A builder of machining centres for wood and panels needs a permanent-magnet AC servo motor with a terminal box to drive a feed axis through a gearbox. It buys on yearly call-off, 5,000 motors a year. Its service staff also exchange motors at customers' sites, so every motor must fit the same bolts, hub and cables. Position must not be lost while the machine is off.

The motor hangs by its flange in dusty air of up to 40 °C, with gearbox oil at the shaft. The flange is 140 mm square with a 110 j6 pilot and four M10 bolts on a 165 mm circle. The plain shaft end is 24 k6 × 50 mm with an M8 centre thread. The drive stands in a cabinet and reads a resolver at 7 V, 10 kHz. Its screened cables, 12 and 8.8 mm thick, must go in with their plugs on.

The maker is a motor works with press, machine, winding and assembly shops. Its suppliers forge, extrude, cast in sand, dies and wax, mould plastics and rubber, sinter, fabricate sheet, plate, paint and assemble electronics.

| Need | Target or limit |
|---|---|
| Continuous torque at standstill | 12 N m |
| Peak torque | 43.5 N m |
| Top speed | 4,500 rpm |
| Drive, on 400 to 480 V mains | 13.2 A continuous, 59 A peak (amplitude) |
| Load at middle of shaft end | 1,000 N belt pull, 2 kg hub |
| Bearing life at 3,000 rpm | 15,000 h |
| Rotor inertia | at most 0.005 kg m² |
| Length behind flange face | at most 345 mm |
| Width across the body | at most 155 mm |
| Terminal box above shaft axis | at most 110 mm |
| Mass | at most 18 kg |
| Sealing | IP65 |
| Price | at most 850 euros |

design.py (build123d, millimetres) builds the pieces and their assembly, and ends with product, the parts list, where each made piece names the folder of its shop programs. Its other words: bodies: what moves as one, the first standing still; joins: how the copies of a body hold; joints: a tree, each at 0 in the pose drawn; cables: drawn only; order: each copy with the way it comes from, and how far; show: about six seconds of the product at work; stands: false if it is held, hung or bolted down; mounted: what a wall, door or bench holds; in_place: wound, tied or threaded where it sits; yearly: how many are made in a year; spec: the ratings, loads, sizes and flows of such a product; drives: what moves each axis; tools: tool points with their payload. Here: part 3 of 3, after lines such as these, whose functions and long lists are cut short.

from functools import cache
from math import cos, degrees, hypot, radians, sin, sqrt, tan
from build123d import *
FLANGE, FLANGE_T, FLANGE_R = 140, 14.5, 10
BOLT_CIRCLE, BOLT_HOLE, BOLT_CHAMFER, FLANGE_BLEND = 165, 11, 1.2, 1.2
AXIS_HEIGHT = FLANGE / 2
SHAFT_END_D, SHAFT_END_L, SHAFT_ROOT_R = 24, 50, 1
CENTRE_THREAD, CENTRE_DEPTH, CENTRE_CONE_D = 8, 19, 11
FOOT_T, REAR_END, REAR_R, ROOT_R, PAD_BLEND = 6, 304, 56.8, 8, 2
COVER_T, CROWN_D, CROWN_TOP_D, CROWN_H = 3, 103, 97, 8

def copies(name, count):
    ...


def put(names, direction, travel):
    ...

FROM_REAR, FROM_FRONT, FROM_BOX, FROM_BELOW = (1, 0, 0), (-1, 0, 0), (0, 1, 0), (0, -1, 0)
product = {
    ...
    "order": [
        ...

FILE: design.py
        # direct current in two phases locks the rotor; the resolver's stator is turned to read zero, and then clamped
        put(copies("Resolver clamp", 3), FROM_REAR, 45), put(copies("Clamp screw", 3), FROM_REAR, 50),
        put("@terminals", FROM_BOX, 25), put(copies("Carrier screw", 2), FROM_BOX, 25),
        put("Earth washer-1", FROM_BOX, 15), put("Earth spring washer-1", FROM_BOX, 15), put("Earth screw-1", FROM_BOX, 25),
        put("@board", FROM_REAR, 25), put(copies("Board screw", 3), FROM_REAR, 30),
        put(["Drive plug-1", "Resolver plug-1", "Lithium cell-1"], FROM_REAR, 25),
        put("@cover", FROM_REAR, 10), put(copies("Cover screw", 4), FROM_REAR, 15),
        put("Power plug-1", FROM_BOX, 25),  # it comes with the motor, for the power cable's cores
        put("Lid gasket-1", FROM_BOX, 15), put("@lid", FROM_BOX, 15), put(copies("Lid screw", 4), FROM_BOX, 35),
        put("Entry seal-1", FROM_FRONT, 10), put("Entry plate-1", FROM_FRONT, 10), put(copies("Entry screw", 2), FROM_FRONT, 15),
        put("Rating plate-1", (0, 0, 1), 5),
    ],
    "show": [{"move": {"shaft": 90}, "seconds": 1}, {"move": {"shaft": -90}, "seconds": 1}, {"move": {"shaft": 1440}, "seconds": 2.5, "steady": True}, {"move": {"shaft": 1080}, "seconds": 1.5}],
    "stands": False, "mounted": ["Housing-1"],  # bolted to its machine by the flange
    "spec": {"grams": 16000, "size": [SHAFT_END_L + REAR_END + CROWN_H, None, FLANGE], "ip": 65, "volts": 400, "mates": [["Housing-1", f"PCD {BOLT_CIRCLE}"], ["Shaft-1", f"M{CENTRE_THREAD}"]],
             "loads": [{"joint": "shaft", "newton_metres": 43.5}, {"on": "Shaft-1", "newtons": 1000, "way": [0, 0, -1], "at": [-SHAFT_END_L / 2, 0, AXIS_HEIGHT]}]},
}
